We keep hearing the same thing from small press and machine shops: somebody stands there all day moving parts of a few kilos from one place to another. I'd like us to build a small six-axis articulated arm for them, bolted to the floor or a pedestal, for handling and press tending, with some welding and polishing later. It has to carry 6 kg at the flange and reach 720 mm from the base axis to the wrist centre. Plan on 400 a year. It's a middle-priced product: buyers will compare prices, but they expect an industrial machine.

It should swing at least 300° at the base. The three big axes should do 220°/s or better and the wrist axes 300°/s. It must come back to a point within 0.05 mm, and nothing may drop if the power fails. The forearm has to get into tight press openings, so keep it under 140 mm wide. Two people should be able to lift the arm into place, so aim for 40 kg. Shops are dusty and wet: IP54, 0 to 45 °C.

The drives and controls sit in a separate cabinet on single-phase 220 V, which gives us 2,250 W of motor power in all. One cable comes from the cabinet to the back of the base. I don't want cables or hoses hanging along the arm, they get torn off. Customers need four 4 mm air lines and an M12 signal socket on the forearm for their gripper. Floor fixing is four M12 bolts on a 205 mm square, because that's what their pedestals have. The tool side is ISO 9409-1-31.5-4-M5.

# The design

**What the arm has to hold**

The worst static case is the arm stretched out level. I place J3 330 mm from J2, the wrist centre 339 mm ahead of J3 and the flange 96 mm further on. The payload alone then asks 6 × 9.81 × 0.765 = 45 Nm of J2. The links add an estimated 59 Nm, so J2 holds 104 Nm. At J3 the payload gives 6 × 9.81 × 0.435 = 26 Nm, and about 42 Nm with the links. J2 stands 50 mm ahead of the base axis and J4 runs 25 mm above J3, so the reach is 50 + 330 + √(339² + 25²) = 720 mm.

The structure sees more in a runaway than in work, so the stops set the castings' heavy places.

**Harness on one side, drives on the other**

The gripper's lines must cross four turning joints inside the arm, and those of the last motor five. A link hung on one side of its neighbour is simple, but J2 and J3 would then need hollow reducers with belts so that the harness could pass. I choose forks instead. The near side carries the reducer; the far side has a hollow journal in a ball bearing, and the harness goes through it. Each fork also supports its link at both ends.

At J1 and J4 there is no second side, so those reducers are hollow. Sixteen lines rise through a Ø37 sleeve at J1, and nine pass a Ø17.4 sleeve at J4. Nine lines of 4.4 mm pack into 15.9 mm.

**Where six motors fit**

- J1: a motor on the axis would block the harness. It stands upright 85 mm behind the axis, partly in a box at the back of the base, and drives by belt.
- J2: motor and reducer lie on the axis and take 190 mm of the shoulder's 250 mm. The 80 mm motor passes into the journal's Ø112 bore, with the harness beside it.
- J3: the same layout fails, because a 60 mm motor doesn't enter a Ø50 journal. It lies across the upper arm, 155 mm from the joint, with a belt.
- J4: a slim motor sits below the hollow axis, in the elbow's chin.
- J5: a 95 mm motor on the axis is longer than the 77 mm wrist is wide. It lies across the forearm, 105 mm behind the joint. Motor and shaft span 120 mm inside a 127 mm forearm. A 60 mm frame motor is 118 mm long without its shaft and doesn't fit.
- J6: motor and reducer go straight into the wrist.

**Torque and speed, axis by axis**

I use strain-wave reducers for their lack of backlash, each with a crossed-roller output bearing. The belts are toothed, 1:1.

J1 carries no gravity torque on a level floor, so its 300 Nm peak is all there to swing the arm. J2 needs 104 Nm; its 750 W motor gives 2.39 × 100 × 0.75 = 179 Nm, but the reducer limits it to 135 Nm rated. J3 needs 42 Nm and has 63. With the wrist bent square, J4 holds 6 × 9.81 × 0.096 = 5.7 Nm plus the wrist's own weight; its hollow reducer drags, so 150 W gives 0.48 × 80 × 0.5 = 19 Nm. J5 holds a similar load with 16 Nm. J6's 5.4 Nm holds 6 kg up to 92 mm off its axis.

The fastest motor is J5's: 350°/s through 101 turns is 5,890 rpm, under its limit of 6,000. The motors add up to 750 + 750 + 400 + 150 + 100 + 100 = 2,250 W. Each has a brake that closes without current.

**Housings for 400 a year**

The links are hollow shells with deep pockets. Milling them from solid turns most of the block into chips, and dies for twelve different housings and covers are hard to pay back at this volume. I sand-cast them in A356, heat-treat to T6 and mill the seats. That asks for 1° of draft, walls mostly of 5 to 7.5 mm in the links and removable covers.

Drive flanges and journals are turned from 7075-T6, pulleys and motor plates are 6061-T6, and the tool flange is C45 steel. Small brackets are bent from 2 mm galvanised sheet.

**Fits for a warm casting**

Aluminium outgrows the steel bearings. At J2 the seat grips the Ø150 ring by 0.08 mm at 20 °C; at 70 °C it has lost about 150 × 50 × 0.00001 = 0.075 mm and the ring's tolerance can use up the rest, so the retaining compound must be shown to hold it. The journal starts with 0.08 mm of play and keeps about 0.01 mm; its tolerance must be set so that it can't bind. The reducer locates each link sideways, so the journal slides, with 0.5 mm of end float.

**Stops for a runaway**

J1 has a Ø12 steel pin at 88 mm radius. With its Ø16 sleeve and a 12 mm rib it stops at ±(180 − 9) = ±171°, just outside the ±170° range.

Forward, J2 and J3 each meet a Ø10 stud of soft aluminium. It yields at about 78.5 mm² × 105 MPa = 8.2 kN, while J2's peak torque and gravity together press it with only 434 / 0.101 = 4.3 kN. So the drive can't crush it, but a crash does, and the stud is renewed. Backward they land on urethane buffers. J2's two, estimated at 8.5 kN each, act 111 mm from its axis: 1.9 kNm, or 1,900 / (2 × 0.205) = 4.6 kN on each of the two floor bolts that lift.

**Cables, air and sealing**

One 108-pole connector takes the supply; 92 poles are used. The lines are tied on both sides of every joint they cross so that no plug is worked. In the forearm's root they make a loose turn and a half, which spreads J4's twist to 170° / 0.475 m = 358° a metre; the lines' life at that is to be tested. Two lithium cells behind the rear panel keep the encoders' turn counts.

Lip seals close the turning gaps and gaskets the covers. The near shoulder cover, the arm covers and the rear panel lie on soft foam squeezed to 1 mm on washers, because solid rubber wouldn't be pressed evenly between their distant screws.

**Building and servicing it**

The J1 drive goes into the base, then the shoulder onto its output. The upper arm is set between the cheeks, and its drive enters through the near one: the Ø138 reducer passes a Ø152 bore. The elbow comes with its J3 reducer and J4 drive, then forearm, wrist and J6. The harness is drawn in from the base, and the covers close last.

The price of hollow axes is service. Changing the J1 or J4 belt means drawing the harness back. The power cables of J3 and J4 go in without their plugs, which are too thick to pass the J2 motor; their contacts are clicked in at the motors.

**Check against the brief**

- 6 kg at the flange: met statically on every axis, with the load's centre at the flange face; endurance to be tested.
- Reach: met, 720 mm.
- Base swing: met, 340° (300° asked).
- Speed: met by gearing, at least 250°/s on the big axes and 350°/s at the wrist (220 and 300 asked); motor heat in a full cycle to be tested.
- Repeatability of 0.05 mm: to be tested. There are no encoders on the outputs.
- No drop without power: brakes on all six axes; holding to be tested.
- Forearm width: met, 127 mm (under 140 asked).
- Mass of 40 kg: missed. The links add up to an estimated 45 kg. The castings can't be counted on to give up 5 kg, since the stops need their strength, so before release the buyer must agree to set the arm down with a hoist.
- IP54, and 0 to 45 °C: to be tested.
- Motor power: met, 2,250 W.
- One supply cable, inside lines, four air ports and M12 socket: met.
- Floor and tool patterns: met, four Ø13.5 holes on a 205 mm square and four M5 on a 31.5 mm circle.
- Welding and polishing later: not shown. Nine lines fill the J4 sleeve, so a torch cable needs another way, and polishing forces must be worked out.
- Middle price: not costed; castings and bought parts must first be priced at 400 a year.

Weak spots remain. A straight M12 plug hits the upper arm when J3 is folded below −50° with J4 beyond ±110°, so the controller must bar that corner; the model's ranges don't yet. After a J2 crash forward, an estimated 0.5° is left before castings touch; casting tolerance can use that up, so they need more room there. The root of the elbow's stop lug may yield locally, so it must be thickened, and it is inspected whenever its stud is renewed. The boss behind J2's stud still needs a crash test. The wrist axes have no hard stops; J4 and J5 must get them, or a runaway can tear the lines. Thick places in the base and the upper arm's drum may hold shrinkage voids, so the first castings are sectioned.

design.py (build123d, millimetres) builds the pieces and their assembly, and ends with product, the parts list, where each made piece names the folder of its shop programs. Its other words: bodies: what moves as one, the first standing still; joins: how the copies of a body hold; cables: drawn only; order: each copy with the way it comes from, and how far; show: about six seconds of the product at work; stands: false if it is held, hung or bolted down; mounted: what a wall, door or bench holds; yearly: how many are made in a year; spec: the ratings, loads, sizes and flows of such a product; tools: tool points with their payload. Part 1 of 5:

FILE: design.py
"""Six-axis industrial arm, 6 kg payload, 720 mm reach. The near side (-y) carries the drives, the far side the harness."""
import math
from contextlib import contextmanager
from functools import cache
from typing import NamedTuple

from build123d import *


# ---------------------------------------------------------------- axes and pose
J2_X, J2_Z = -50, 375
ARM_LENGTH = 330  # J2 to J3
J4_RISE = 25  # J4 above J3
J5_X = -339  # wrist centre, ahead of J3
TOOL_X = -96  # flange face, ahead of the wrist centre
BASE_TURN, ARM_LEAN = 7, 2.5

DRAFT = 1  # all housings part at their middle plane
WALL = 6
SEAM = 1  # between links that turn on each other
FORK_GAP = 1.5  # between the end of a link and the cheek beside it, which are both faced
RAW_GAP = 3.5  # between sides that stay as cast
GASKET, GASKET_GAP = 1, 0.8  # as cut, and as squeezed
# The near shoulder cover, the arm covers and the rear panel have few screws, far apart, so their gaskets are soft foam, squeezed down to washers that it holds in its holes.
FOAM, FOAM_GAP, FOAM_GRIP = 1.5, 1, 0.2  # as cut, as squeezed, and its grip on a washer
STOP_WASHERS = {3: ("Stop washer M3", 6), 4: ("Stop washer M4", 8), 5: ("Stop washer", 10)}  # DIN 988, by thread: piece, outside
LEAD_IN = 0.5
MARK_LENGTH, MARK_WIDTH, MARK_DEPTH = 11, 1.5, 0.5  # index marks
SHORT_MARK = 7  # on the elbow's barrel; those of J2, J5 and J6 are on top and on the far side

# ---------------------------------------------------------------- outside of the links
# An outline is a list of circles (x, y, radius) that it wraps counter-clockwise; a negative radius is a hollow curve.
BASE_R, BASE_TOP = 117.5, 191
FOOT_HALF, FOOT_CORNER, FOOT_TOP, FOOT_BLEND = 120, 17, 21, 8
FOOT_FALL = 2  # slope of the foot's top, degrees
FOOT_BOLTS, FOOT_HOLE = 205, 13.5  # M12 floor bolts
FOOT_SPOT = (26, 2)  # flat seats for their ISO 7089 washers in the sloping top: diameter, depth
FOOT_PAD, FOOT_RELIEF = 60, 2
BOX_HALF, BOX_REAR, BOX_BOTTOM, BOX_TOP, BOX_BEVEL, BOX_EDGE = 78, 181, 8, 179, 25, 8

COLLAR_TOP, CHEEK_R, POCKET_FLOOR = 229, 93, 269
DRUM_HALF = 76
CHEEK_IN, CHEEK_LAND, CHEEK_RIM, CHEEK_OUT, CHEEK_BEVEL = DRUM_HALF + FORK_GAP, 103, 108, 125, 21
CHEEK = [(175, 180, 30), (123, 273, -42), (J2_X, J2_Z, CHEEK_R), (-162, 276, -56), (-112, 160, 30)]
CHEEK_EDGES, BELLY_BLEND = (16, 13), 12  # round the flat, round the rim
CHEEK_COVER_FOOT = COLLAR_TOP + 2
FLOOR_RAMP, CHEEK_RELIEF = (-90, 21), (14, 7.5, 345)  # where the floor falls away and its angle; length, depth and top of the bevel inside the cheeks' rear edges

ELBOW_HALF, BARREL_R, BARREL_BLEND = 70, 61, 5
PRONG_IN, PRONG_RAW, WAIST_HALF = ELBOW_HALF + FORK_GAP, ELBOW_HALF + RAW_GAP, CHEEK_IN - RAW_GAP
ARM_LAND, ARM_OUT, ARM_EDGE = 100, 112, 8
ARM = [(0, 0, CHEEK_R - 0.5), (163, 62, -80), (-817, 120, 900), (0, ARM_LENGTH, BARREL_R), (-495, 199, -450), (-109, 93, -50)]
FLARE = [(WAIST_HALF + 45, 94.5, -45), (ARM_OUT - 22, 156, 22)]  # seen from the front, waist to cover
FORK_FLOOR = 219
SCOOP = [(102, -56, 3), (140, -40, 31), (180, -27, 72), (FORK_FLOOR + 8, -13, 116)]  # z, x of its floor, radius

NOSE_X, NOSE_R, ELBOW_REAR, ELBOW_CAP = -110, 60, 62, 11
ELBOW_ROWS = [(NOSE_X, NOSE_R, 60), (-104, NOSE_R, 62), (-99, NOSE_R, 69), (-93, NOSE_R, 80), (-84, NOSE_R, 87.5), (-66, NOSE_R, 90),
              (18, NOSE_R, 90), (42, 57, 90), (ELBOW_REAR, 52.5, 88.5), (68, 50, 86.5), (71.5, 46.5, 83), (ELBOW_REAR + ELBOW_CAP, 41, 78)]  # x, radius above J4, depth below it

WRIST_HALF, WRIST_R, WRIST_NOSE_X, WRIST_NOSE_R = 38.5, 44, -48, 37
FORE_IN, FORE_LAND, FORE_OUT, FORE_TIP_R = WRIST_HALF + FORK_GAP, 49, 63.5, 46
FORE_ROOT, FORE_COVER_END, CROTCH_X = NOSE_X - SEAM, -152, -265
FORE_ROWS = [(FORE_ROOT, NOSE_R, NOSE_R, 59.5), (-125, NOSE_R, 59.5, 56), (-150, 61, 57, 47), (-175, 62, 55, 34), (-220, FORE_OUT, 55, 21),
             (-272, FORE_OUT, 54.5, 13), (-292, FORE_OUT, 52.5, 12), (J5_X, FORE_OUT, FORE_TIP_R, 12)]  # x, half width, half height, corner
WRIST_TAIL_X, WRIST_TAIL_HALF, WRIST_TAIL_HIGH = 60, 32, 28


# ---------------------------------------------------------------- bought drives, all
class Motor(NamedTuple):
    """A flanged AC servo motor; the shaft points along +z from the flange face, the sockets or leads are on the +x side."""
    name: str
    frame: float
    flange: float
    pilot: tuple  # diameter, height
    bolts: tuple  # circle, count, thread
    shaft: tuple  # diameter, length
    lengths: tuple  # stator, brake, encoder
    grams: tuple  # stator, rotor, brake, encoder
    watts: int
    outlets: int  # of its two plugs: 1 if they look apart, -1 if toward each other; 0 for flying leads


class Reducer(NamedTuple):
    """A strain-wave unit with its crossed-roller bearing; z = 0 is the seat of its flange, the output faces +z."""
    size: int
    ratio: int
    flange: tuple  # diameter, thickness
    bolts: tuple  # circle, count, thread
    body: tuple  # diameter, top
    pilot: tuple  # diameter, depth behind the seat
    output: tuple  # diameter, back of its disc, face
    out_bolts: tuple  # circle, count, thread
    dowel: tuple  # radius, diameter
    cup: float  # diameter of the flexspline
    hub: tuple  # wave generator: bore, diameter
    centre: float  # hole in the output
    grams: tuple  # housing, output, wave generator
    tail: float = 0  # a hollow input shaft reaches so far behind the seat
    rear: tuple = ((), 0)  # tapped holes in the rear face, thread
    recess: tuple = (0, 0)  # in the rear face: diameter, depth
    ring: float = 0  # bore of the O-ring in the face that closes the grease
    web: tuple = ()  # across the wave generator's bore: z of the shaft's end, z of the screw's seat


class Belt(NamedTuple):
    """An HTD stage of 1:1."""
    pitch: int
    teeth: int
    length: int
    width: int
    wheel: tuple  # width of a pulley, thickness of its flange
    set_screw: tuple


MOTOR_80 = Motor("Motor 80", 80, 8, (70, 3), (90, 4, 6), (19, 35), (68, 30, 24), (1550, 620, 480, 130), 750, 1)
MOTOR_60 = Motor("Motor 60", 60, 7, (50, 3), (70, 4, 5), (14, 30), (66, 30, 22), (800, 300, 300, 100), 400, -1)
MOTOR_40 = Motor("Motor 40", 40, 5, (30, 2.5), (46, 2, 4), (8, 25), (54, 21, 20), (300, 90, 130, 55), 100, -1)
MOTOR_40_LONG = MOTOR_40._replace(name="Motor 40 long", lengths=(66, 21, 20), grams=(380, 115, 130, 55), watts=150)
MOTOR_40_LEADS = MOTOR_40._replace(name="Motor 40 with leads", outlets=0)
ENCODER = 0.74  # diameter of its housing, as a share of the frame
PLUGS = {1: ("Servo plug", 26, 16, 12, 8.5), -1: ("Encoder plug", 22, 13, 9, 6.5)}  # by side of the motor: length, width, height, diameter of the boot
SOCKET_ANGLE, SOCKET_RISE, PLUG_STEM, BOOT = 45, 2, 3, (4, 3)  # the sockets stand on the encoder's housing; length of a boot, and how far it is off centre
LEAD_OUTLET = (18, 10.2, 3)  # its end behind the flange face, half the spacing of the leads, radius round each; they leave it rearward, along the frame's bevels
# Every line into the forearm ends in a plug of 12.8 across its corners, which passes the J4 sleeve beside the other cables. Poles, x and z on the forearm's plate:
COUPLINGS = {"J6 power": (6, -182, -5), "J6 encoder": (9, -198, -1), "J5 power": (6, -182, 8), "J5 encoder": (9, -166, -1), "signal": (9, -182, 21)}
COUPLING_PITCH = {6: (3, "5 A 600 V"), 9: (2, "2 A 125 V")}  # by poles: pitch, rating
COUPLING_SOCKET, COUPLING_PLUG, COUPLING_ENDS = (13, 10), (10, 8), (-5, 10, 17)  # width, height; rear and mouth of the socket, and end of the plug, from the plate's far face
# By shaft: width, depth in the shaft. DIN 6885, but the 8 mm shaft has the servo makers' 3 mm key, and the hollow shafts have the reducer maker's.
KEYS = {8: (3, 1.8), 14: (5, 3), 19: (6, 3.5), 26: (3, 1.3), 50: (5, 2.5)}
SHAFT_ENDS = {8: (3, 7), 14: (5, 10.5), 19: (5, 10.5)}  # by shaft: thread in its end, depth

J1_SPACERS = [(x, y) for x in (-23.5, 23.5) for y in (-44, 44)]
J4_SPACERS = [(x, y) for x in (-14, 14) for y in (-24, 24)]
J1_GEAR = Reducer(32, 80, (142, 18), (132, 12, 5), (122, 34), (120, 14), (112, 24, 45), (92, 12, 6), (46, 5), 84, (42, 50), 50.1, (1900, 1250, 650), 38, (J1_SPACERS, 6))
J2_GEAR = Reducer(32, 100, (138, 16), (125, 12, 6), (113, 46), (113, 4), (80, 30, 52), (62, 8, 8), (31, 5), 82, (19, 30), 10, (2000, 850, 350),
                  rear=([(50, 0), (0, 50), (-50, 0), (0, -50)], 5), recess=(76, 3), ring=80, web=(19, 23))
J3_GEAR = Reducer(25, 80, (107, 16), (96, 10, 4), (107, 16), (86, 10), (72, 12, 24), (58, 8, 5), (29, 3), 64, (14, 24), 22, (750, 380, 170), ring=40, web=(-7, -9.8))
J4_GEAR = Reducer(17, 80, (80, 10), (74, 8, 3), (80, 10), (66, 10), (58, 7, 22), (44, 8, 4), (22, 3), 45, (21, 26), 26.1, (340, 250, 110), 25, (J4_SPACERS, 3))
J5_GEAR = Reducer(17, 100, (80, 5), (74, 8, 3), (80, 5), (66, 8), (45, 3, 10), (37, 6, 3), (18.5, 3), 44, (8, 16), 26, (260, 65, 58), ring=28, web=(-4.5, -6))  # flat type
J6_GEAR = Reducer(14, 50, (74, 9), (65, 6, 3), (55, 26), (56, 4), (30, 23, 31), (14, 6, 3), (11.5, 3), 36, (8, 16), 6, (400, 58, 52),
                  rear=([(16.26, 16.26), (-16.26, -16.26)], 4), recess=(30, 2.5), ring=34, web=(21, 22.7))
J1_BELT = Belt(5, 44, 390, 15, (20, 2), (4, 6))
J3_BELT = Belt(5, 28, 450, 9, (14, 2), (4, 6))
J4_BELT = Belt(3, 40, 231, 6, (9.4, 1.2), (3, 4))
J5_BELT = J4_BELT._replace(length=330)
PULLEY_BOSS = 0.5  # on an input shaft it bears on the inner ring of the outer bearing
HTD = {5: (0.57, 1.7), 3: (0.38, 1.1)}  # by pitch: pitch line over the tips, belt's back
GROOVES = {5: (2.2, 1.6, 6, 0.48), 3: (1.28, 0.95, 8, 0.3)}  # HTD 5M and 3M, ISO 13050 type H: depth, radius of the bottom, angle of the flanks, radius of the tips
PITCH = {2.5: 0.45, 3: 0.5, 4: 0.7, 5: 0.8, 6: 1, 7: 1, 8: 1.25, 12: 1}  # M12 is fine
CLEAR = {2.5: 2.9, 3: 3.4, 4: 4.5, 5: 5.5, 6: 6.6, 8: 9}
HEAD = {2.5: (4.5, 2), 3: (5.5, 2.5), 4: (7, 3), 5: (8.5, 4), 6: (10, 5), 8: (13, 6)}  # ISO 4762: head, key
SUNK_HEAD = 2.24  # ISO 10642: head over thread
DOWELS = {3: 8, 5: 12}  # diameter: length
DOWEL_FLOAT = 1  # the pilot centres a link on a reducer's output and the dowel only sets its angle, so the dowel's slot is this much longer along the radius
SLIP, HUB_SLIP, TIGHT = 0.03, 0.1, 0.01  # play of a pilot or an output's dowel, and of a hub in its cheek; grip of a cheek's dowel or an input bearing
END_FLOAT = 0.5  # the reducer's bearing locates each link, so the journal slides in the support bearing
SLEEVE_GRIP, WEAR_GRIP = 0.08, 0.2  # of the cable sleeves, and of the wear sleeves, which stretch onto their seats
O_CORD, O_GROOVE = 1.5, (2.1, 1.15)


def centres(belt):
    return (belt.length - belt.teeth * belt.pitch) / 2


class Bearing(NamedTuple):
    name: str
    bore: float
    outside: float
    width: float
    grams: int
    clearance: str = "C3"


class Hub(NamedTuple):
    """What passes through a cheek or prong on a lateral axis; distances count from the middle plane."""
    land: float  # where the drive flange and the journal bear
    flange: tuple  # diameter, thickness
    pilot: tuple  # diameter, length
    bolts: tuple  # circle, thread, count on the driven side, count on the journal
    bearing: Bearing
    bearing_y: float
    fits: tuple  # on the diameter at 20 C: grip of the link on the outer ring, play of the journal in the inner ring
    seal: tuple  # of the journal: shaft, outside, width
    bore: float  # way for the harness
    sleeve: tuple = ()  # turns with the link and lines that way: diameter of its flange, its end


# Aluminium outgrows the steel rings by 10 to 12 millionths a degree: at 70 C the seats still grip and the journals still slide. Every outer ring goes in with retaining compound.
J2_HUB = Hub(88, (170, 7), (152, 6), (161, 4, 12, 6), Bearing("6824", 120, 150, 16, 560, "C4"), 47, (0.08, 0.08), (125, 150, 12), 112, (146, 100))
J3_HUB = Hub(80, (98, 5), (80, 6), (90, 4, 8, 4), Bearing("6812", 60, 78, 10, 105, "C4"), 50, (0.05, 0.04), (65, 85, 8), 50)
J5_HUB = Hub(45, (66, 3), (51, 4), (58, 3, 8, 4), Bearing("6807", 35, 47, 7, 29, "C4"), 27, (0.03, 0.03), (38, 50, 4), 28, (44, 52.5))
J3_INPUT, J5_INPUT = Bearing("6902", 15, 28, 7, 16), Bearing("6900", 10, 22, 6, 9)
J1_SEAL, J3_SEAL, J4_SEAL, J5_SEAL, J6_SEAL = (200, 220, 10), (80, 110, 8), (80, 100, 8), (45, 55, 4), (34, 44, 5)
J1_TRACK, J4_TRACK = (J1_SEAL[0] - 2, J1_SEAL[0], 10), (J4_SEAL[0] - 2, J4_SEAL[0], 7.5)  # hardened wear sleeves on the castings: bore, outside, length
J5_RECESS, SEAL_RING_FOOT = 81, 1.5  # the ring of the J5 seal is centred in the reducer's recess, and its foot lies under the reducer's screws
SLEEVE_WALL, SLEEVE_GAP, SLEEVE_FLANGE, SLEEVE_TIES = 1.5, 0.6, 1.8, (8, 2.5)  # gap to journal and bearing; count and diameter of the tie holes
DECK_TOP, DECK, SPIGOT_TOP = 180, 10, 202
SKIRT_Z = BASE_TOP + SEAM
J2_SEAT, J3_SEAT, J4_SEAT, J5_SEAT = 40, 40, -84, 29  # where the reducers' flanges bear
J1_OUT, J4_OUT = DECK_TOP + J1_GEAR.output[2], J4_SEAT - J4_GEAR.output[2]
OUTPUT_WALL, OUTPUT_PILOT = 12, 3  # of the links that stand on J1 and J4
J1_SPACER, J4_SPACER, COVER_SPACER, PLATE_SPACER = (6, 25, 10), (3, 18, 5.5), (4, 8, 7), (4, 35, 7)  # thread, length, across flats
J1_PULLEY_Z, J3_PULLEY_Y, J4_PULLEY_X, J5_PULLEY_Y = 143, 92, -60, 48.5  # the side nearer to the motor
J2_ADAPTER = (112, 12)
J3_MOTOR_X, J3_MOTOR_Y, J5_MOTOR_Y = 25, 78, 35
J3_MOTOR_Z = ARM_LENGTH - math.sqrt(centres(J3_BELT) ** 2 - J3_MOTOR_X ** 2)
J4_MOTOR_Z, J5_MOTOR_X = J4_RISE - centres(J4_BELT), J5_X + centres(J5_BELT)
PLATES = {"J1": 8, "J3": 6, "J4": 4, "J5": 4}  # thickness of the motor plates
J3_PLATE_SCREWS = [(x, z) for x in (-37, 37) for z in (-18, 18)]
J5_PLATE_SCREWS = [(x, z) for x in (-12, 12) for z in (-28, 28)]
TENSION = 3  # travel of the plates in their slots
# J1 stop. The pin is tough, not hard: it bends at about 13 kN, before its boss gives, takes the 100 J of a runaway within 5 degrees, and is then renewed.
STOP_R, STOP_PIN, STOP_COLLAR, BUFFER = 88, (12, 55, 33), (14, 2), (16, 20)  # pin: diameter, length, depth in the base; collar and sleeve: diameter, length
STOP_LUG = (12, 66, 212)  # width, inner radius, underside
# J2 and J3 stops. With 6 kg at rated speed and the fall of the arm, J2 brings 70 J and J3 31 J, of which the arm's own spring takes a sixth.
# Forward each is stopped by a stud of soft aluminium, which bears the drive's peak, is upset from 8 kN on, and is then renewed: J2 by 5 mm (2.7 degrees, 16 kN), J3 by 2.5 mm (2 degrees, 12 kN).
BUMPER, BUMPER_ANGLE, BUMPER_SEAT = (10, 14, 5, 7), 42, (-56, -67, 86)  # diameter, length; diameter and length of its shank
BUMPER_FACE, BUMPER_ROOM, BUMPER_BOSS = 14, 17, (13, 16, 6)  # what it stands on; the recess that it bulges in; radius and depth of the boss behind it, and its web to the drum
J2_STOP, J2_LUG = -125, (-46, -61, 12.5)  # the stud meets the lug at this angle; the lug's rear end, inner side and height
FOLD_STOP, FOLD_SEAT = -59, (71, -65, 246)  # the elbow's stud meets the rib in the near prong at this angle; radius, y and angle of its seat
FOLD_LUG, FOLD_RIB = (-59, -38, 10, 30), (61, 6, 30, 17)  # y where the lug's buttress begins and ends, its length at tip and root; inner side of the rib, its length at tip and root, its outer edge
FOLD_BLEND, FOLD_PAD = 4, (90, 20)  # at the roots of lug and rib; inside the prong, behind the rib: y, radius
# Backward they land on urethane buffers, each good for 30 J in 8 mm at 8.5 kN: J2 on two, from 87 to 91 degrees, and J3 on one, from 186.5 to 193.
REAR_BUFFER, J3_BUFFER_X = (25, 17, 6, 8), 64  # diameter, height, thread, its length
J2_PEDESTAL = (61, 60, 281)  # on both sides of the shoulder's floor: x, y, z of the seat
STRIKE_WALL = 11  # where a buffer stands or strikes
ARM_PADS, FORK_PAD, ELBOW_PAD = (42, 55, 132), (47, 20), (-54, 17)  # inner side, from z, to z; from x, half width; to x, half width

SUMP = [(0, 0, 100), (119, -40, 14), (119, 40, 14)]  # opening in the base's underside
SUMP_LAND, SUMP_LAP, SUMP_RIM, SUMP_PLATE = 5.5, 11, 15, 2
SUMP_SCREWS = [(-105.5, 0), (138.5, 0), *((x, sign * y) for sign in (-1, 1) for x, y in ((-96, 44), (-68.5, 80), (-28.5, 101.5), (16.5, 104), (59.5, 89), (101, 69.5), (137.5, 45.5)))]
FOOT_PINS, FOOT_PIN = [(-75, -103), (75, -103)], 8
PANEL, PANEL_THICK = (76, 11, 113), 4  # half width, bottom, top
PANEL_WINDOW, PANEL_WALL = (63, 27, 104), 9
PANEL_SCREWS = [(y, z) for y in (-70, 70) for z in (20, 95)]
CONNECTOR_Z, CONNECTOR, CONNECTOR_CUT, HOOD_END = 50, (120, 43, 33), (112, 35), 267  # heavy-duty size 24B
CONNECTOR_SCREWS = [(y, CONNECTOR_Z + z) for y in (-65, 65) for z in (-16, 16)]
AIR_INLETS = [(y, z) for y in (45, 57) for z in (83, 96)]
SHELF_Z, SHELF, SHELF_THICK, SHELF_BACK = 74, (-60, 38, 44), 2, 28  # from y, to y, depth
SHELF_SCREWS = [(-40, 96), (20, 96)]
BOARD, BOARD_AT, BOARD_HOLES, BOARD_LIFT = (34, 38, 1.6), (157, 18), [(-13, -15), (13, 15)], 4
CELL_SOCKETS, ENCODER_SOCKET = [(-9, -3), (11, -3)], (-2, 6)  # on the board
HOLDER_AT, HOLDER_SCREWS, CELL, CELL_X = (158, -31), [(0, -20), (0, 20)], (14.5, 50.5), (-11, 11)
EARTH_STUDS, SHOULDER_STUD = [(-45, -69), (-45, 69)], (0, -33)  # under the base's deck; in the shoulder's machined floor, which stays bare
TIE_BRACKET, TIE_SCREWS, TIE_HOLES = (10, 42, 18, 95), [(33, -12), (33, 12)], [(-14, 104), (14, 104)]  # x of its leg and of its end, half width, z of its foot
ELBOW_TIE, ELBOW_TIE_SCREWS, ELBOW_TIE_HOLES = (18, 33, 13, 56.5), [(-6.5, 52.5), (6.5, 52.5)], [(25, -8.5), (25, 8.5)]  # x of its end, z of its leg, half width, top
FORE_TIE = [(-202, -30, 6), (-193, -25, -3), (-158, -19, 3), (-158, 4.5, 3), (-167, 12, -4), (-175, 26.5, 3), (-189, 26.5, 3), (-205, 4.5, 3)]  # plate of the forearm's couplings
FORE_TIE_Y, FORE_TIE_SCREWS = 7, [(-202, -19), (-202, -30)]
FORE_FOOT, FORE_TIE_HOLES = (-185, -155, -16, -31, 18), [(-180, 12), (-160, 12)]  # the harness is tied under its foot: from x, to x, z of its root and of its middle, reach
CLIP_SCREW, CLIP = (-290, -12.5), (10, 9, 4.4, 1.5)  # in the far prong; from the screw to the leads, width and height of their way, wall
NUTS = {3: (5.5, 2.4), 7: (9, 3), 12: (15, 3)}  # across flats, height

HATCH, HATCH_PLATE, HATCH_SCREWS = 116, (140, 3), (128, 8)  # in the floor of the shoulder's pocket
CHEEK_WALL, COVER_WALL = 7.5, 3.6
# By side. The near cover is screwed from inside: a 200 mm driver reaches its lower screws past the far cheek's bosses, and the upper ones through plugged holes in that cheek.
NEAR_THREAD, ACCESS_POINTS, ACCESS_HOLE = 5, [(-85, 281), (44, 310)], 10  # the plugs end flush with the cheek
CHEEK_SCREWS = {-1: [*ACCESS_POINTS, (-29, 250), (29, 250)], 1: [(-45, 250), (45, 250)]}
CHEEK_BOSS, CHEEK_SCREW_SEAT, JOURNAL_SPACERS = 14, 111, (140, 3, 90)  # the far cover is also screwed to spacers on the journal: circle, count, first angle
CHEEK_GAP = {-1: FOAM_GAP, 1: GASKET_GAP}
SHAFT_RELIEF, RELIEF_WALL = 5, 2.5  # the covers are spot-faced round the ends of the motors
CAP_WINDOW = [(11, -42, 12), (0, J4_RISE, 35), (-11, -42, 12)]
CAP_SCREWS, CAP_SEAT = [(0, 68), (-42, 30), (42, 30), (-34, -22), (34, -22)], ELBOW_REAR + 6
DRUM_RIBS = 6
CHIN_POCKET = [(0, -45, 9), (15, -35, 7), (-15, -35, 7)]
ELBOW_WALL, FORE_WALL, ELBOW_CLEAR = 5, 5, 30
FORE_WINDOW = [(-180, -14, 22), (-180, 14, 22), (-275, 18, 22), (J5_X, 0, 33.5), (-275, -18, 22)]
CROTCH_HOLE = 63  # the driver passes through it to the J4 screws
WRIST_ROOM = (2.5, 8, 14)  # as cast round the J6 motor and its leads: gap, corner, end of the leads' channel
SADDLE, SADDLE_SCREWS = (36, 21, 61, 10, 1.2), 51  # window width and height, length, width of the strip, thickness
J2_SADDLE_R, J3_SADDLE_R = 66, 35

# ---------------------------------------------------------------- screws and fittings that show
ARM_SCREWS, ARM_SCREW_SEAT, COVER_BOSS = [(-50, 310), (53.5, 332), (-38.5, 154), (74.5, 154)], 108, 8
COUNTERBORE_BOSS = 10.5
FORE_SCREWS = {56: [(J5_X - 37.5, 0), (-288, -45.5), (-288, 45.5)], 52: [(-166, -39.5), (-166, 39.5)]}  # by seat
PORT_Z, PORT_PLATE, PORT_THICK = 53.5, (-206, -140, 20), 3  # from x, to x, half width
PORT_WINDOW = (-197, -147, 15)
PORT_SCREWS = [(x, y) for x in (-201.5, -144.5) for y in (-16, 16)]
AIR_THREAD, SIGNAL_THREAD = 7, 12
SIGNAL_X, AIR_OUTLETS = -157, [(x, y) for x in (-175, -189) for y in (-8, 8)]
COLLAR_END, COLLAR_SCREWS = -83, (49.5, 8, 2.5)
COLLAR_PILOT, TOOL_HOLE = 1.2, 8
TOOL_BODY, TOOL_PILOT, TOOL_RECESS, TOOL_BOLTS, TOOL_PIN = (44, 12), (40, 4), (20, 10), (31.5, 4, 5), 5  # ISO 9409-1-31.5-4-M5


# ================================================================ shape helpers
FAR = 500
STANDING = (Align.CENTER, Align.CENTER, Align.MIN)
SLOPE = math.tan(math.radians(DRAFT))


def polar(r, angle):
    return r * math.cos(math.radians(angle)), r * math.sin(math.radians(angle))


def side(y):
    """The x-z plane at y."""
    return Plane.XZ.offset(-y)


def block(x0, x1, y0, y1, z0, z1):
    return Solid.make_box(abs(x1 - x0), abs(y1 - y0), abs(z1 - z0), Plane((min(x0, x1), min(y0, y1), min(z0, z1))))


def rod(r, start, end):
    way = Vector(end) - Vector(start)
    return Solid.make_cylinder(r, way.length, Plane(start, z_dir=way))


def rod_y(r, y0, y1, x=0, z=0):
    return rod(r, (x, y0, z), (x, y1, z))


def section(*points):
    """A half section (radius, z), to be revolved about z."""
    return Face(Wire.make_polygon([(r, 0, z) for r, z in points]))


def wrap(circles, inset=0):
    """The arcs (start, middle, end, radius) of an outline; straight tangents join them."""
    circles = [(Vector(x, y), r - inset) for x, y, r in circles]
    normals = []
    for (a, ra), (b, rb) in zip(circles, circles[1:] + circles[:1]):
        normals.append(math.degrees(math.atan2((b - a).Y, (b - a).X) - math.acos((ra - rb) / (b - a).length)))
    arcs = []
    for (centre, r), first, last in zip(circles, normals[-1:] + normals, normals):
        sweep = (last - first) % 360 if r > 0 else -((first - last) % 360)
        arcs.append((*(centre + Vector(polar(r, first + sweep * k)) for k in (0, 0.5, 1)), r))
    return arcs


def outline(circles, inset=0, plane=Plane.XY):
    arcs, edges = wrap(circles, inset), []
    for (start, middle, end, _), following in zip(arcs, arcs[1:] + arcs[:1]):
        edges += [Edge.make_three_point_arc(start, middle, end), Edge.make_line(end, following[0])]
    return plane * Face(Wire(edges))


def oblong(x0, x1, y0, y1, r):
    return [(x1 - r, y0 + r, r), (x1 - r, y1 - r, r), (x0 + r, y1 - r, r), (x0 + r, y0 + r, r)]


def prism(circles, y0, y1, inset=0):
    """A side outline drawn from y0 to y1."""
    return Solid.extrude(outline(circles, inset, side(y0)), (0, y1 - y0, 0))


def drafted(circles, half, inset=0, bevel=None):
    """A side outline drawn to both sides with draft; bevel is (where it starts, how far it goes in)."""
    steps = [(half, 0)] if bevel is None else [(bevel[0], 0), (half, bevel[1])]
    steps = [(-y, more) for y, more in reversed(steps)] + [(0, 0)] + steps
    return Solid.make_loft([outline(circles, inset + more + abs(y) * SLOPE, side(y)).outer_wire() for y, more in steps], ruled=True)


def barrel(r, half, x=0, z=0):
    """A drafted drum about a lateral axis."""
    rim = r - half * SLOPE
    return Pos(x, 0, z) * Rot(90, 0, 0) * Solid.revolve(section((0, -half), (rim, -half), (r, 0), (rim, half), (0, half)), 360, Axis.Z)


def even(rows, count):
    """Rows at even steps on curves that never overshoot the given ones, for a fair loft."""
    steps = [math.hypot(b[0] - a[0], max(abs(v - u) for u, v in zip(a[1:], b[1:]))) for a, b in zip(rows, rows[1:])]
    rates = [[(v - u) / h for u, v in zip(a, b)] for a, b, h in zip(rows, rows[1:], steps)]
    slopes = [rates[0], *([2 * p * q / (p + q) if p * q > 0 else 0 for p, q in zip(a, b)] for a, b in zip(rates, rates[1:])), rates[-1]]
    out = []
    for i in range(count):
        s, k = i * sum(steps) / (count - 1), 0
        while k < len(steps) - 1 and s > steps[k]:
            s, k = s - steps[k], k + 1
        t, h = s / steps[k], steps[k]
        out.append([(1 + 2 * t) * (1 - t) ** 2 * a + t * (1 - t) ** 2 * h * p + t * t * (3 - 2 * t) * b + t * t * (t - 1) * h * q
                    for a, b, p, q in zip(rows[k], rows[k + 1], slopes[k], slopes[k + 1])])
    return out


def edges_where(part, test):
    """The edges that pass a test at their ends and in the middle."""
    return part.edges().filter_by(lambda e: all(test(e @ t) for t in (0, 0.3, 0.5, 1)))


def near(a, b):
    return abs(a - b) < 0.02


# ================================================================ skin
def foot_outline():
    """Square with round corners; front and back are crowned by the draft."""
    corner = FOOT_HALF - FOOT_CORNER
    crown = corner * (1 + SLOPE)
    return [(x, y, FOOT_CORNER) for x, y in ((corner, -corner), (crown, 0), (corner, corner), (-corner, corner), (-crown, 0), (-corner, -corner))]


def box_face(inset=0):
    """The rear box seen from behind, with draft on its top and bottom."""
    y, top, bottom = BOX_HALF - BOX_EDGE, BOX_TOP - BOX_EDGE, BOX_BOTTOM + BOX_EDGE
    bevel, crown = BOX_BEVEL - 0.6 * BOX_EDGE, BOX_HALF * SLOPE
    corners = [(0, bottom - crown), (y, bottom), (y, top - bevel), (y - bevel, top), (0, top + crown), (bevel - y, top), (-y, top - bevel), (-y, bottom)]
    return outline([(*p, BOX_EDGE) for p in corners], inset, Plane.YZ)


def foot_height(x, y):
    """The foot's top falls away from the axis."""
    return FOOT_TOP + (FOOT_BOLTS * math.sqrt(0.5) - math.hypot(x, y)) * math.tan(math.radians(FOOT_FALL))


@cache
def base_skin():
    reach, root = FOOT_BOLTS * math.sqrt(0.5) - BASE_R, foot_height(BASE_R, 0)
    with BuildPart() as skin:
        with BuildSketch(Plane.XZ) as half:
            Polygon((0, 0), (BASE_R + 3 * reach, 0), (BASE_R + 3 * reach, 3 * FOOT_TOP - 2 * root), (BASE_R, root), (BASE_R, BASE_TOP), (0, BASE_TOP), align=None)
            fillet([v for v in half.vertices() if near(v.X, BASE_R) and near(v.Y, root)], FOOT_BLEND)
        revolve(axis=Axis.Z)
        extrude(outline(foot_outline()), BASE_TOP, dir=(0, 0, 1), mode=Mode.INTERSECT)
        extrude(box_face(), BOX_REAR, dir=(1, 0, 0))
        fillet(edges_where(skin.part, lambda p: near(math.hypot(p.X, p.Y), BASE_R) and p.X > BOX_HALF and abs(p.Y) > 1 and root + FOOT_BLEND - 1 < p.Z < BOX_TOP + 2), WALL)
        extrude(outline(SUMP, -SUMP_RIM), FOOT_TOP - WALL, dir=(0, 0, 1))
    return skin.part


def shoulder_bowl(inset=0):
    """The 45 degree bowl that grows out of the collar."""
    low = COLLAR_TOP + math.sqrt(2) * inset - 80
    return Solid.revolve(section((0, low), (BASE_R - 80, low), (BASE_R + 120, low + 200), (BASE_R + 120, FAR), (0, FAR)), 360, Axis.Z)


@cache
def shoulder_skin():
    """Casting and covers in one, before the fork is opened."""
    with BuildPart() as skin:
        add(drafted(CHEEK, CHEEK_OUT, bevel=(CHEEK_RIM, CHEEK_BEVEL)))
        for y, r in zip((CHEEK_OUT, CHEEK_RIM), CHEEK_EDGES):
            fillet(edges_where(skin.part, lambda p: near(abs(p.Y), y)), r)
        add(shoulder_bowl(), mode=Mode.INTERSECT)
        fillet(edges_where(skin.part, lambda p: abs(p.Y) > CHEEK_RIM and near(math.hypot(p.X, p.Y) - BASE_R, p.Z - COLLAR_TOP)), BELLY_BLEND)
        add(block(-FAR, FAR, -FAR, FAR, 0, SKIRT_Z + WALL), mode=Mode.SUBTRACT)
        revolve(section((0, SKIRT_Z), (BASE_R, SKIRT_Z), (BASE_R, COLLAR_TOP + 1.5), (0, COLLAR_TOP + 12)), Axis.Z)
    return skin.part


def arm_front(inset=0, out=ARM_OUT):
    """The upper arm seen from the front: waist, flare and fork."""
    hollow, (_, z, r) = FLARE
    right = [(WAIST_HALF - 20, -150, 20), hollow, (out - r, z, r), (out - 20, FAR, 20)]
    return Solid.extrude(outline(right + [(-y, z, r) for y, z, r in reversed(right)], inset, Plane.YZ.offset(-FAR / 2)), (FAR, 0, 0))


@cache
def arm_skin():
    """Casting and covers in one, before the fork is opened."""
    with BuildPart() as skin:
        add(drafted(ARM, ARM_OUT + 5))
        add(arm_front(), mode=Mode.INTERSECT)
        fillet(arm_rim(skin.part), ARM_EDGE)
        add(barrel(CHEEK_R, DRUM_HALF))
    return skin.part


def arm_rim(part):
    """The edges between the arm's sides and its front and back; those that run across are smooth already."""
    return [e for e in edges_where(part, lambda p: abs(p.Y) > WAIST_HALF - 0.01) if not (e.geom_type == GeomType.LINE and abs((e % 0).X) > 0.999)]


def scoop(grow=0):
    """The V in the arm's front that the folded forearm lies in."""
    cone = Solid.make_loft([Wire.make_circle(r + grow, Plane((floor - r, 0, z), x_dir=(-1, 0, 0))) for z, floor, r in SCOOP])
    return cone & block(-FAR, FAR, -PRONG_RAW - grow, PRONG_RAW + grow, 0, FAR)


def arm_fork(grow=0):
    return Solid.extrude(outline(oblong(-PRONG_RAW, PRONG_RAW, FORK_FLOOR, FAR, 5), -grow, Plane.YZ.offset(-FAR / 2)), (FAR, 0, 0))


def egg(x, r, deep):
    """The elbow across J4: round above the axis, drawn out to the chin below it."""
    plane = Plane((x, 0, J4_RISE), x_dir=(0, 0, -1), z_dir=(1, 0, 0))
    points = [plane.from_local_coords(polar(r + (deep - r) * max(math.cos(math.radians(a)), 0) ** 4, a)) for a in range(180, 540, 10)]
    return Wire([Edge.make_spline(points, periodic=True, parameters=list(range(37)))])


@cache
def elbow_skin():
    """Casting and rear cap in one."""
    with BuildPart() as skin:
        add(Solid.make_loft([egg(*row) for row in even(ELBOW_ROWS, 40)]))
        add(barrel(BARREL_R, ELBOW_HALF))
        fillet(edges_where(skin.part, lambda p: near(math.hypot(p.X, p.Z), BARREL_R - abs(p.Y) * SLOPE)).filter_by(GeomType.BSPLINE), BARREL_BLEND)
    return skin.part


def fore_section(x, half, high, r, inset=0):
    return outline(oblong(-half, half, -high, high, r), inset, Plane.YZ.offset(x))


@cache
def fore_skin(inset=0):
    """Casting and covers in one, before the fork is opened."""
    with BuildPart() as skin:
        add(Solid.make_loft([fore_section(*row, inset).outer_wire() for row in even(FORE_ROWS, 22)]))
        upper = fore_section(*FORE_ROWS[-1], inset) & block(-FAR, FAR, -FAR, FAR, 0, FAR)
        revolve(upper.faces(), Axis((J5_X, 0, 0), (0, -1, 0)), 180)
    return skin.part


def fore_fork(grow=0):
    return Solid.extrude(outline(oblong(-FAR, CROTCH_X, -FORE_IN, FORE_IN, 5), -grow, Plane.XY.offset(-100)), (0, 0, 200))


@cache
def wrist_skin():
    with BuildPart() as skin:
        add(barrel(WRIST_R, WRIST_HALF))
        add(rod(WRIST_NOSE_R, (WRIST_NOSE_X, 0, 0), (0, 0, 0)))
        add(drafted(oblong(0, WRIST_TAIL_X, -WRIST_TAIL_HIGH, WRIST_TAIL_HIGH, 9), WRIST_TAIL_HALF))
    return skin.part


# ================================================================ machined features
class Cut(NamedTuple):
    """Holes of one size. kind: drill, tap, ream, sink (90 degrees), spot (flat floor), slot (for a dowel, along x) or bore (a fit, with a lead-in). Each place's z points out of the metal."""
    kind: str
    places: list
    d: float
    depth: float
    name: str
    above: float = 0  # the cutter also clears so far above the place


def frame(origin, z_dir, x_dir=(1, 0, 0)):
    return Location(Plane(origin, x_dir=x_dir, z_dir=z_dir))


FLIP = Rot(180, 0, 0)
CENTRE = [(0, 0)]


def ring(circle, count, start=None):
    """A bolt circle; unless told otherwise it straddles the x axis."""
    return [polar(circle / 2, (180 / count if start is None else start) + k * 360 / count) for k in range(count)]


def on(base, points, z=0, flip=False):
    return [base * Pos(x, y, z) * (FLIP if flip else Location()) for x, y in points]


def lateral(y, points, inward=False):
    """Places (x, z) on a side face, looking away from the middle plane."""
    return [frame((x, y, z), (0, math.copysign(1, y) * (-1 if inward else 1), 0)) for x, z in points]


def axial(x, points, way=1):
    """Places (y, z) on a face across x."""
    return [frame((x, y, z), (way, 0, 0), (0, 1, 0)) for y, z in points]


def level(z, points, flip=False):
    return on(Location(), points, z, flip)


def around(x, z, points):
    return [(x + a, z + b) for a, b in points]


def pilot_hole(cut):
    """Diameter and depth of the drill that goes first."""
    if cut.kind == "tap":
        return round(cut.d - PITCH[cut.d], 1), cut.depth + 3 * PITCH[cut.d]
    return (round(cut.d - 0.2, 1), cut.depth + 1) if cut.kind == "ream" else (cut.d, cut.depth)


def slot_floor(cut):
    return outline([(sign * DOWEL_FLOAT / 2, 0, cut.d / 2) for sign in (-1, 1)], 0, Plane.XY.offset(-cut.depth))


def cutter(cut):
    r, top = cut.d / 2, cut.above + 0.01 * (cut.kind != "bore")
    if cut.kind == "slot":
        return Solid.extrude(slot_floor(cut), (0, 0, cut.depth + top))
    if cut.kind == "spot":
        points = [(r, top), (r, -cut.depth), (0, -cut.depth)]
    elif cut.kind == "sink":
        points = [(r + top, top), (0, -r)]
    elif cut.kind == "bore":
        points = [(r + LEAD_IN + 0.1, 0.1), (r, -LEAD_IN), (r, -cut.depth), (0, -cut.depth)]
    else:
        d, depth = pilot_hole(cut)
        points = [(r, top), (r, -cut.depth), *([(d / 2, -cut.depth), (d / 2, -depth)] if d < cut.d else []), (0, -depth - 0.3 * d)]
    return Solid.revolve(section((0, points[0][1]), *points), 360, Axis.Z)


def machine(cuts):
    """Takes the features out of the part that is being built."""
    for large in (True, False):
        tools = [place * cutter(cut) for cut in cuts if (cut.d > 25) == large for place in cut.places]
        if tools:
            add(tools, mode=Mode.SUBTRACT)


def index_mark(place, length=MARK_LENGTH):
    """A groove from the seam at the place's origin along its x."""
    return place * block(-2, length, -MARK_WIDTH / 2, MARK_WIDTH / 2, -MARK_DEPTH, 2)


def dowel_point(gear):
    return [(gear.dowel[0], 0)]


def dowel_slot(gear, at, face):
    """It takes the half of the dowel that stands out of a reducer's output."""
    d = gear.dowel[1]
    return Cut("slot", on(at, dowel_point(gear), face, True), d + SLIP, DOWELS[d] / 2 + 0.5, "dowel slot")


def hub_cuts(hub, x, z, sign, inner):
    """Seat of the drive flange (near side) or the journal (far side) in a cheek or prong."""
    y, (circle, thread, driven, idle) = sign * hub.land, hub.bolts
    depth = hub.land - inner + 0.5
    cuts = [Cut("spot", lateral(y, [(x, z)]), hub.flange[0] + 1, 0, "land", 24),
            Cut("bore", lateral(y, [(x, z)]), hub.pilot[0], depth, "pilot bore"),
            Cut("tap", lateral(y, around(x, z, hub_points(hub, sign))), thread, depth, "flange screws")]
    return cuts + [Cut("ream", lateral(y, [(x + circle / 2, z)]), 3 - TIGHT, min(depth, 5.5), "dowel")] * (sign < 0)


def hub_points(hub, sign):
    circle, _, driven, idle = hub.bolts
    return ring(circle, driven) if sign < 0 else ring(circle, idle, 0)


def bearing_cuts(hub, half):
    """Seats of the seal, the support bearing and the cable sleeve in the far side of a link."""
    top, width, seal = lateral(half, CENTRE), hub.bearing.width, hub.seal[1]
    sleeve = [Cut("spot", lateral(hub.bearing_y, CENTRE), d, SLEEVE_GAP + SLEEVE_FLANGE, "sleeve seat") for d in hub.sleeve[:1]]
    if seal == hub.bearing.outside:
        return [Cut("bore", top, seal - hub.fits[0], half - hub.bearing_y, "bearing and seal seat"), *sleeve]
    return [Cut("bore", top, seal, half - hub.bearing_y - width - 0.2, "seal seat"),
            Cut("bore", lateral(hub.bearing_y + width + 0.2, CENTRE), hub.bearing.outside - hub.fits[0], width + 0.2, "bearing seat"), *sleeve]


# Reducer frames, each in the link that holds the housing.
J1_AT = Pos(0, 0, DECK_TOP)
J2_AT = frame((0, -J2_SEAT, 0), (0, -1, 0))
J3_AT = frame((0, -J3_SEAT, 0), (0, -1, 0))
J4_AT = frame((J4_SEAT, 0, J4_RISE), (-1, 0, 0), (0, 0, 1))
J5_AT = frame((0, -J5_SEAT, 0), (0, -1, 0))
J6_AT = frame((WRIST_NOSE_X, 0, 0), (-1, 0, 0), (0, 1, 0))
J4_FORE = Pos(0, 0, -J4_RISE) * J4_AT


def gear_cuts(gear, at, pilot, thread):
    return [Cut("bore", [at], gear.pilot[0], pilot, "reducer pilot"), Cut("tap", on(at, ring(*gear.bolts[:2])), gear.bolts[2], thread, "reducer screws")]


def output_cuts(gear, at, bore):
    """What a link needs to stand on a reducer's output."""
    face, (circle, count, thread) = gear.output[2], gear.out_bolts
    return [Cut("bore", on(at, CENTRE, face - OUTPUT_PILOT, True), gear.output[0], OUTPUT_PILOT, "output pilot"),
            Cut("spot", on(at, CENTRE, face, True), bore[0], bore[1], "seat of the cable sleeve"),
            Cut("drill", on(at, ring(circle, count), face, True), CLEAR[thread], OUTPUT_WALL + 2, "output screws"),
            dowel_slot(gear, at, face),
            Cut("spot", on(at, CENTRE, face + OUTPUT_WALL), circle + HEAD[thread][0] + 1, 0, "screw seat", 4)]


def sleeve_collar(gear):
    return gear.centre + 6, 2


# ================================================================ base
FOOT_POINTS = [(x * FOOT_BOLTS / 2, y * FOOT_BOLTS / 2) for x in (-1, 1) for y in (-1, 1)]
BASE_CUTS = [
    Cut("drill", level(0, FOOT_POINTS, True), FOOT_HOLE, FOOT_TOP + 2, "floor bolts"),
    Cut("ream", level(0, FOOT_PINS, True), FOOT_PIN, 10, "floor dowels"),
    Cut("tap", level(SUMP_LAND, SUMP_SCREWS, True), 4, 9, "bottom plate"),
    Cut("spot", level(FOOT_TOP - FOOT_SPOT[1], FOOT_POINTS), FOOT_SPOT[0], 0, "bolt seats", 4),
    Cut("spot", [J1_AT], J1_GEAR.flange[0] + 3, 0, "deck", 3),
    *gear_cuts(J1_GEAR, J1_AT, DECK + 1, DECK + 0.5),
    Cut("ream", level(SPIGOT_TOP, [(-STOP_R, 0)]), STOP_PIN[0], STOP_PIN[2] + 1, "stop pin"),
    Cut("tap", level(DECK_TOP + 2, EARTH_STUDS), 4, DECK + 2.5, "earth studs"),
    Cut("tap", axial(BOX_REAR, PANEL_SCREWS), 4, 8.5, "rear panel"),
]
BASE_MARK = frame((0, -BASE_R, BASE_TOP), (0, -1, 0), (0, 0, -1))


def panel_outline(half, bottom, top):
    return oblong(-half, half, bottom, top, WALL)


@cache
def base_room():
    """The base's hollow as cast, with its openings."""
    inner, under, spigot = BASE_R - WALL, DECK_TOP - DECK, J1_SEAL[0] / 2
    with BuildPart() as room:
        with BuildSketch(Plane.XZ) as half:
            Polygon((0, BOX_BOTTOM + WALL), (inner, BOX_BOTTOM + WALL), (inner, BASE_TOP - WALL - 1), (spigot, BASE_TOP - WALL - 1), (spigot, under),
                    (J1_GEAR.pilot[0] / 2 - 2.5, under), (J1_GEAR.pilot[0] / 2 - 2.5, DECK_TOP + 2), (spigot - WALL, DECK_TOP + 2),
                    (spigot - WALL, SPIGOT_TOP + 8), (0, SPIGOT_TOP + 8), align=None)
            fillet([v for v in half.vertices() if v.X > spigot - WALL - 1 and v.Y < BASE_TOP], 3)
        revolve(axis=Axis.Z)
        add(Solid.extrude(outline([(-STOP_R, 0, 13), (-STOP_R - 15, 0, 13)], 0, Plane.XY.offset(under - 3)), (0, 0, FAR)), mode=Mode.SUBTRACT)  # boss of the J1 stop
        add(Solid.extrude(box_face(WALL), (BOX_REAR - PANEL_WALL, 0, 0)) & block(STOP_R, FAR, -FAR, FAR, BOX_BOTTOM + WALL, under))
        extrude(outline(SUMP, 0, Plane.XY.offset(-8)), FOOT_TOP + 8, dir=(0, 0, 1))
        extrude(outline(panel_outline(*PANEL_WINDOW), 0, Plane.YZ.offset(BOX_REAR - 15)), 23, dir=(1, 0, 0))
    return room.part


def make_base():
    with BuildPart() as base:
        add(base_skin())
        add(rod(J1_TRACK[0] / 2, (0, 0, BASE_TOP), (0, 0, SPIGOT_TOP)))
        chamfer(edges_where(base.part, lambda p: near(p.Z, SPIGOT_TOP)), LEAD_IN)
        add(base_room(), mode=Mode.SUBTRACT)
        for turn in (0, 90):  # the foot stands on its four corners
            with Locations(Rot(0, 0, turn)):
                Box(FAR, 2 * (FOOT_HALF - FOOT_PAD), 2 * FOOT_RELIEF, mode=Mode.SUBTRACT)
        extrude(outline(SUMP, -SUMP_LAP - 0.5), SUMP_LAND, dir=(0, 0, 1), mode=Mode.SUBTRACT)
        machine(BASE_CUTS)
        add(index_mark(BASE_MARK), mode=Mode.SUBTRACT)
    return base.part


# ================================================================ shoulder
SHOULDER_FLOOR = J1_OUT + OUTPUT_WALL
HATCH_Z = POCKET_FLOOR - HATCH_PLATE[1] - GASKET_GAP
BUMPER_AT = frame(BUMPER_SEAT, (-math.cos(math.radians(BUMPER_ANGLE)), 0, -math.sin(math.radians(BUMPER_ANGLE))), (0, 1, 0))  # on the upper arm
J2_BUFFERS = [Pos(J2_PEDESTAL[0], sign * J2_PEDESTAL[1], J2_PEDESTAL[2]) for sign in (-1, 1)]
SPACER_POINTS = around(J2_X, J2_Z, ring(*JOURNAL_SPACERS))

SHOULDER_CUTS = [
    Cut("bore", level(SKIRT_Z, CENTRE, True), J1_SEAL[1], J1_SEAL[2] + 0.5, "seal seat"),
    *output_cuts(J1_GEAR, J1_AT, sleeve_collar(J1_GEAR)),
    Cut("spot", level(POCKET_FLOOR, CENTRE), HATCH_PLATE[0] + 1, POCKET_FLOOR - HATCH_Z, "hatch"),
    Cut("tap", level(HATCH_Z, ring(*HATCH_SCREWS)), 4, 7.5, "hatch screws"),
    Cut("tap", level(SHOULDER_FLOOR, [SHOULDER_STUD]), 4, OUTPUT_WALL + 0.5, "earth stud"),
    Cut("spot", J2_BUFFERS, REAR_BUFFER[0] + 3, 0, "J2 buffer seats", 3),
    Cut("tap", J2_BUFFERS, REAR_BUFFER[2], REAR_BUFFER[3] + 1, "J2 buffers"),
    *hub_cuts(J2_HUB, J2_X, J2_Z, -1, CHEEK_IN),
    *hub_cuts(J2_HUB, J2_X, J2_Z, 1, CHEEK_IN),
    Cut("drill", lateral(-CHEEK_LAND, CHEEK_SCREWS[-1]), CLEAR[NEAR_THREAD], CHEEK_LAND - CHEEK_IN - WALL + 1, "concealed cover screws"),
    Cut("tap", lateral(CHEEK_LAND, CHEEK_SCREWS[1]), 4, 9.5, "cover screws"),
    Cut("drill", lateral(CHEEK_IN + WALL, ACCESS_POINTS), ACCESS_HOLE, WALL + 0.5, "access holes"),
]
CHEEK_MARK = frame((J2_X, CHEEK_IN, J2_Z + CHEEK_R - CHEEK_IN * SLOPE), (0, 0, 1), (0, 1, 0))
SHOULDER_MARK = frame((0, -BASE_R, SKIRT_Z), (0, -1, 0), (0, 0, 1))


def cheek_zone(sign, y, z):
    return block(-FAR, FAR, sign * y, sign * FAR, z, FAR)


@cache
def shoulder_body():
    """The casting's outside, with its fork still full."""
    with BuildPart() as body:
        add(shoulder_skin())
        add([cheek_zone(sign, CHEEK_LAND, CHEEK_COVER_FOOT - 0.5) for sign in (-1, 1)], mode=Mode.SUBTRACT)
    return body.part


def cheek_reliefs(grow=0):
    """Bevels inside the cheeks' rear edges; the upper arm's flare lies in them when it leans right back."""
    (_, _, low, _), (high, *_) = wrap(CHEEK, CHEEK_IN * SLOPE)[1:3]
    (length, depth, top), along = CHEEK_RELIEF, Vector(high.X - low.X, 0, high.Y - low.Y).normalized()
    start, out = Vector(low.X, 0, low.Y) + along * (J2_PEDESTAL[2] + 4 - grow - low.Y) / along.Z, Vector(along.Z, 0, -along.X)
    corners = [(-2 * length, CHEEK_IN - depth), (length / 2, CHEEK_IN - depth), (length / 5, CHEEK_IN + 1.2 * depth)]
    return [Solid.extrude(Face(Wire.make_polygon([start + out * u + Vector(0, sign * (y + grow), 0) for u, y in corners])), along * (top + grow - start.Z) / along.Z) for sign in (-1, 1)]


@cache
def shoulder_fork():
    """The room of the upper arm; the lug and the pedestals of the J2 stops stand in it."""
    (ramp, angle), (rear, inner, high), (seat_x, seat_y, seat_z), r = FLOOR_RAMP, J2_LUG, J2_PEDESTAL, REAR_BUFFER[0] / 2 + 0.5
    floor = [(ramp - 30, POCKET_FLOOR - 30 * math.tan(math.radians(angle))), (ramp, POCKET_FLOOR), (FAR / 2, POCKET_FLOOR), (FAR / 2, FAR), (-FAR / 2, FAR), (-FAR / 2, POCKET_FLOOR)]
    profile = Face(Wire.make_polygon([(x, -CHEEK_IN, z) for x, z in floor]))
    bumper_face = Plane(Pos(J2_X, 0, J2_Z) * Rot(0, J2_STOP, 0) * BUMPER_AT * Pos(0, 0, BUMPER[1]))
    lug = block(ramp, rear, -CHEEK_LAND, inner, 0, POCKET_FLOOR + high).split(bumper_face, Keep.TOP) - rod_y(CHEEK_R + 2.5, -FAR, 0, J2_X, J2_Z)
    with BuildPart() as fork:
        extrude(profile, 2 * CHEEK_IN, dir=(0, 1, 0))
        add(cheek_reliefs())
        add(lug, mode=Mode.SUBTRACT)
        for sign in (-1, 1):
            pedestal = outline([(seat_x, sign * seat_y, r), (seat_x, sign * CHEEK_LAND, r)])
            extrude(pedestal, seat_z, dir=(0, 0, 1), mode=Mode.SUBTRACT)
    return fork.part


def cheek_bosses(points, y0, y1):
    """Bosses of the cover screws, each tied to the nearest wall."""
    ties = [(0, -20) if z < POCKET_FLOOR else (0.3 * (x - J2_X), 0.3 * (z - J2_Z)) if (x, z) in SPACER_POINTS else (math.copysign(12, x), 0) for x, z in points]
    return [prism([(x, z, CHEEK_BOSS / 2), (x + dx, z + dz, CHEEK_BOSS / 2)], y0, y1) for (x, z), (dx, dz) in zip(points, ties)]


@cache
def shoulder_room():
    """The shoulder's hollow as cast, with its openings."""
    wall_y, roof, seal = CHEEK_IN + WALL, POCKET_FLOOR - WALL, J1_SEAL[1] / 2
    with BuildPart() as room:
        add(prism(CHEEK, -CHEEK_LAND - 8, CHEEK_LAND + 8, CHEEK_WALL))
        add(shoulder_bowl(CHEEK_WALL), mode=Mode.INTERSECT)
        add(block(-FAR, FAR, -FAR, FAR, 0, SHOULDER_FLOOR), mode=Mode.SUBTRACT)
        add(block(-FAR, FAR, -wall_y, wall_y, roof, FAR), mode=Mode.SUBTRACT)
        add(cheek_reliefs(WALL), mode=Mode.SUBTRACT)
        add(rod_y(CHEEK_R - 4, -J2_HUB.land - 2, J2_HUB.land + 2, J2_X, J2_Z), mode=Mode.SUBTRACT)
        add(rod(J1_GEAR.out_bolts[0] / 2 + 5.2, (0, 0, J1_OUT), (0, 0, SHOULDER_FLOOR + 2)), mode=Mode.SUBTRACT)
        add(rod(HATCH_PLATE[0] / 2 + 3, (0, 0, roof - 2), (0, 0, FAR)), mode=Mode.SUBTRACT)
        add([rod(WALL, (x, y, roof - 4.5), (x, y, FAR)) for x, y in ring(*HATCH_SCREWS)], mode=Mode.SUBTRACT)
        for sign in (-1, 1):
            add(cheek_bosses(CHEEK_SCREWS[sign], sign * wall_y, sign * (CHEEK_LAND + 10)), mode=Mode.SUBTRACT)
        add(rod_y(J2_HUB.pilot[0] / 2 - 2.5, -CHEEK_LAND, CHEEK_LAND, J2_X, J2_Z))
        add([rod_y(5, -wall_y, 1 - CHEEK_IN, x, z) for x, z in ACCESS_POINTS])
        add(rod(HATCH / 2, (0, 0, roof - 5), (0, 0, POCKET_FLOOR + 1)))
        boss, web, bore = J1_GEAR.output[0] / 2 + WALL, SHOULDER_FLOOR - CHEEK_WALL, J1_GEAR.hub[0] / 2 + 1
        revolve(section((0, SKIRT_Z - 8), (seal - 2.5, SKIRT_Z - 8), (seal - 2.5, web - 14), (seal - 16, web), (boss + 4, web), (boss, J1_OUT - OUTPUT_PILOT - 2),
                        (bore, J1_OUT - OUTPUT_PILOT - 2), (bore, SHOULDER_FLOOR + 4), (0, SHOULDER_FLOOR + 4)), Axis.Z)
        add(block(STOP_LUG[1], seal, -STOP_LUG[0] / 2, STOP_LUG[0] / 2, STOP_LUG[2], web + 1), mode=Mode.SUBTRACT)  # rib of the J1 stop
    return room.part


def make_shoulder():
    with BuildPart() as shoulder:
        add(shoulder_body())
        add(shoulder_fork(), mode=Mode.SUBTRACT)
        add(shoulder_room(), mode=Mode.SUBTRACT)
        add(rod(J1_GEAR.output[0] / 2 + WALL + 1, (0, 0, SKIRT_Z), (0, 0, J1_OUT - OUTPUT_PILOT)), mode=Mode.SUBTRACT)
        machine(SHOULDER_CUTS)
        add([index_mark(SHOULDER_MARK), index_mark(CHEEK_MARK, SHORT_MARK)], mode=Mode.SUBTRACT)
    return shoulder.part


def shoulder_cover_points(sign):
    return CHEEK_SCREWS[sign] + SPACER_POINTS * (sign > 0)


def shoulder_cover_cuts(sign):
    points = shoulder_cover_points(sign)
    inside = lateral(sign * (CHEEK_LAND + CHEEK_GAP[sign]), points, True)
    if sign < 0:
        return [Cut("tap", inside, NEAR_THREAD, 11, "concealed screws")]
    return [Cut("drill", inside, CLEAR[4], 10, "screws"), Cut("spot", lateral(CHEEK_SCREW_SEAT, points), 8, 0, "counterbores", CHEEK_OUT - CHEEK_SCREW_SEAT + 1)]


@cache
def shoulder_cover_body(land):
    """The far cover's outside."""
    zone = Face(Wire.make_polygon([(-FAR, y, z) for y, z in ((land, CHEEK_COVER_FOOT), (FAR, CHEEK_COVER_FOOT + FAR * SLOPE), (FAR, FAR), (land, FAR))]))
    with BuildPart() as body:
        add(shoulder_skin())
        extrude(zone, 2 * FAR, dir=(1, 0, 0), mode=Mode.INTERSECT)
    return body.part


@cache
def shoulder_cover_room(sign):
    land, wall = CHEEK_LAND + GASKET_GAP, COVER_WALL + 0.6
    with BuildPart() as room:
        add(Solid.make_loft([outline(CHEEK, inset, side(y)).outer_wire() for y, inset in ((land - 2, CHEEK_WALL - 0.5), (CHEEK_RIM - 1, CHEEK_WALL),
                                                                                       (CHEEK_OUT - wall, CHEEK_BEVEL + wall))], ruled=True))
        add(shoulder_bowl(wall + 2), mode=Mode.INTERSECT)
        add(block(-FAR, FAR, -FAR, FAR, 0, CHEEK_COVER_FOOT + wall + 1), mode=Mode.SUBTRACT)
        add(cheek_bosses(shoulder_cover_points(sign), land - 3, CHEEK_OUT), mode=Mode.SUBTRACT)
    return room.part


def handed(shape, sign):
    return shape if sign > 0 else mirror(shape, Plane.XZ, mode=Mode.PRIVATE)


def make_cover(body, room, cuts):
    with BuildPart() as cover:
        add(body)
        add(room, mode=Mode.SUBTRACT)
        machine(cuts)
    return cover.part


def make_shoulder_cover(sign):
    return make_cover(handed(shoulder_cover_body(CHEEK_LAND + CHEEK_GAP[sign]), sign), handed(shoulder_cover_room(sign), sign), shoulder_cover_cuts(sign))


# ================================================================ upper arm
J3_BUFFER_AT = Pos(J3_BUFFER_X, 0, FORK_FLOOR)
FOLD_BUMPER_AT = Rot(0, -FOLD_SEAT[2], 0) * Pos(*FOLD_SEAT[:2], 0)  # on the elbow
FOLD_RIB_AT = Pos(0, 0, ARM_LENGTH) * Rot(0, FOLD_STOP, 0) * FOLD_BUMPER_AT
J3_PLATE = oblong(-45, 45, -31, 34, 5)
ARM_CUTS = [
    Cut("bore", lateral(-DRUM_HALF, CENTRE), J2_HUB.seal[1], J2_HUB.seal[2] + 1, "seal seat"),
    Cut("spot", [J2_AT], J2_GEAR.flange[0] + 4, 0, "reducer seat", DRUM_HALF - J2_SEAT),
    *gear_cuts(J2_GEAR, J2_AT, 13, 12.5),
    *bearing_cuts(J2_HUB, DRUM_HALF),
    *hub_cuts(J3_HUB, 0, ARM_LENGTH, -1, PRONG_IN),
    *hub_cuts(J3_HUB, 0, ARM_LENGTH, 1, PRONG_IN),
    Cut("spot", lateral(-J3_MOTOR_Y, around(J3_MOTOR_X, J3_MOTOR_Z, J3_PLATE_SCREWS)), 14, 0, "motor plate pads", 3),
    Cut("tap", lateral(-J3_MOTOR_Y, around(J3_MOTOR_X, J3_MOTOR_Z, J3_PLATE_SCREWS)), 4, 8.5, "motor plate screws"),
    Cut("tap", lateral(-ARM_LAND, ARM_SCREWS), 3, 7, "cover screws"),
    Cut("tap", lateral(ARM_LAND, ARM_SCREWS), 3, 7, "cover screws"),
    Cut("spot", [BUMPER_AT], BUMPER_ROOM, 0, "J2 stop seat", 2 * BUMPER[1]),
    Cut("ream", [BUMPER_AT], BUMPER[2], BUMPER[3] + 1, "J2 stop"),
    Cut("tap", [J3_BUFFER_AT], REAR_BUFFER[2], REAR_BUFFER[3] + 1, "J3 buffer"),
]
ARM_MARK = frame((-BARREL_R + PRONG_IN * SLOPE, -PRONG_IN, ARM_LENGTH), (-1, 0, 0), (0, -1, 0))
WAIST_MARK = frame((0, WAIST_HALF, CHEEK_R), (0, 1, 0), (0, 0, 1))


@cache
def arm_body():
    """The casting's outside, with its fork and scoop still full."""
    with BuildPart() as body:
        add(arm_skin())
        add(block(-FAR, FAR, -ARM_LAND, ARM_LAND, -FAR, FAR), mode=Mode.INTERSECT)
    return body.part


def arm_bosses(y0, y1, d=COVER_BOSS):
    """Bosses of the cover screws, each tied to the wall beside it."""
    return [prism([(x, z, d / 2), (x + math.copysign(4, x), z, d / 2)], y0, y1) for x, z in ARM_SCREWS]
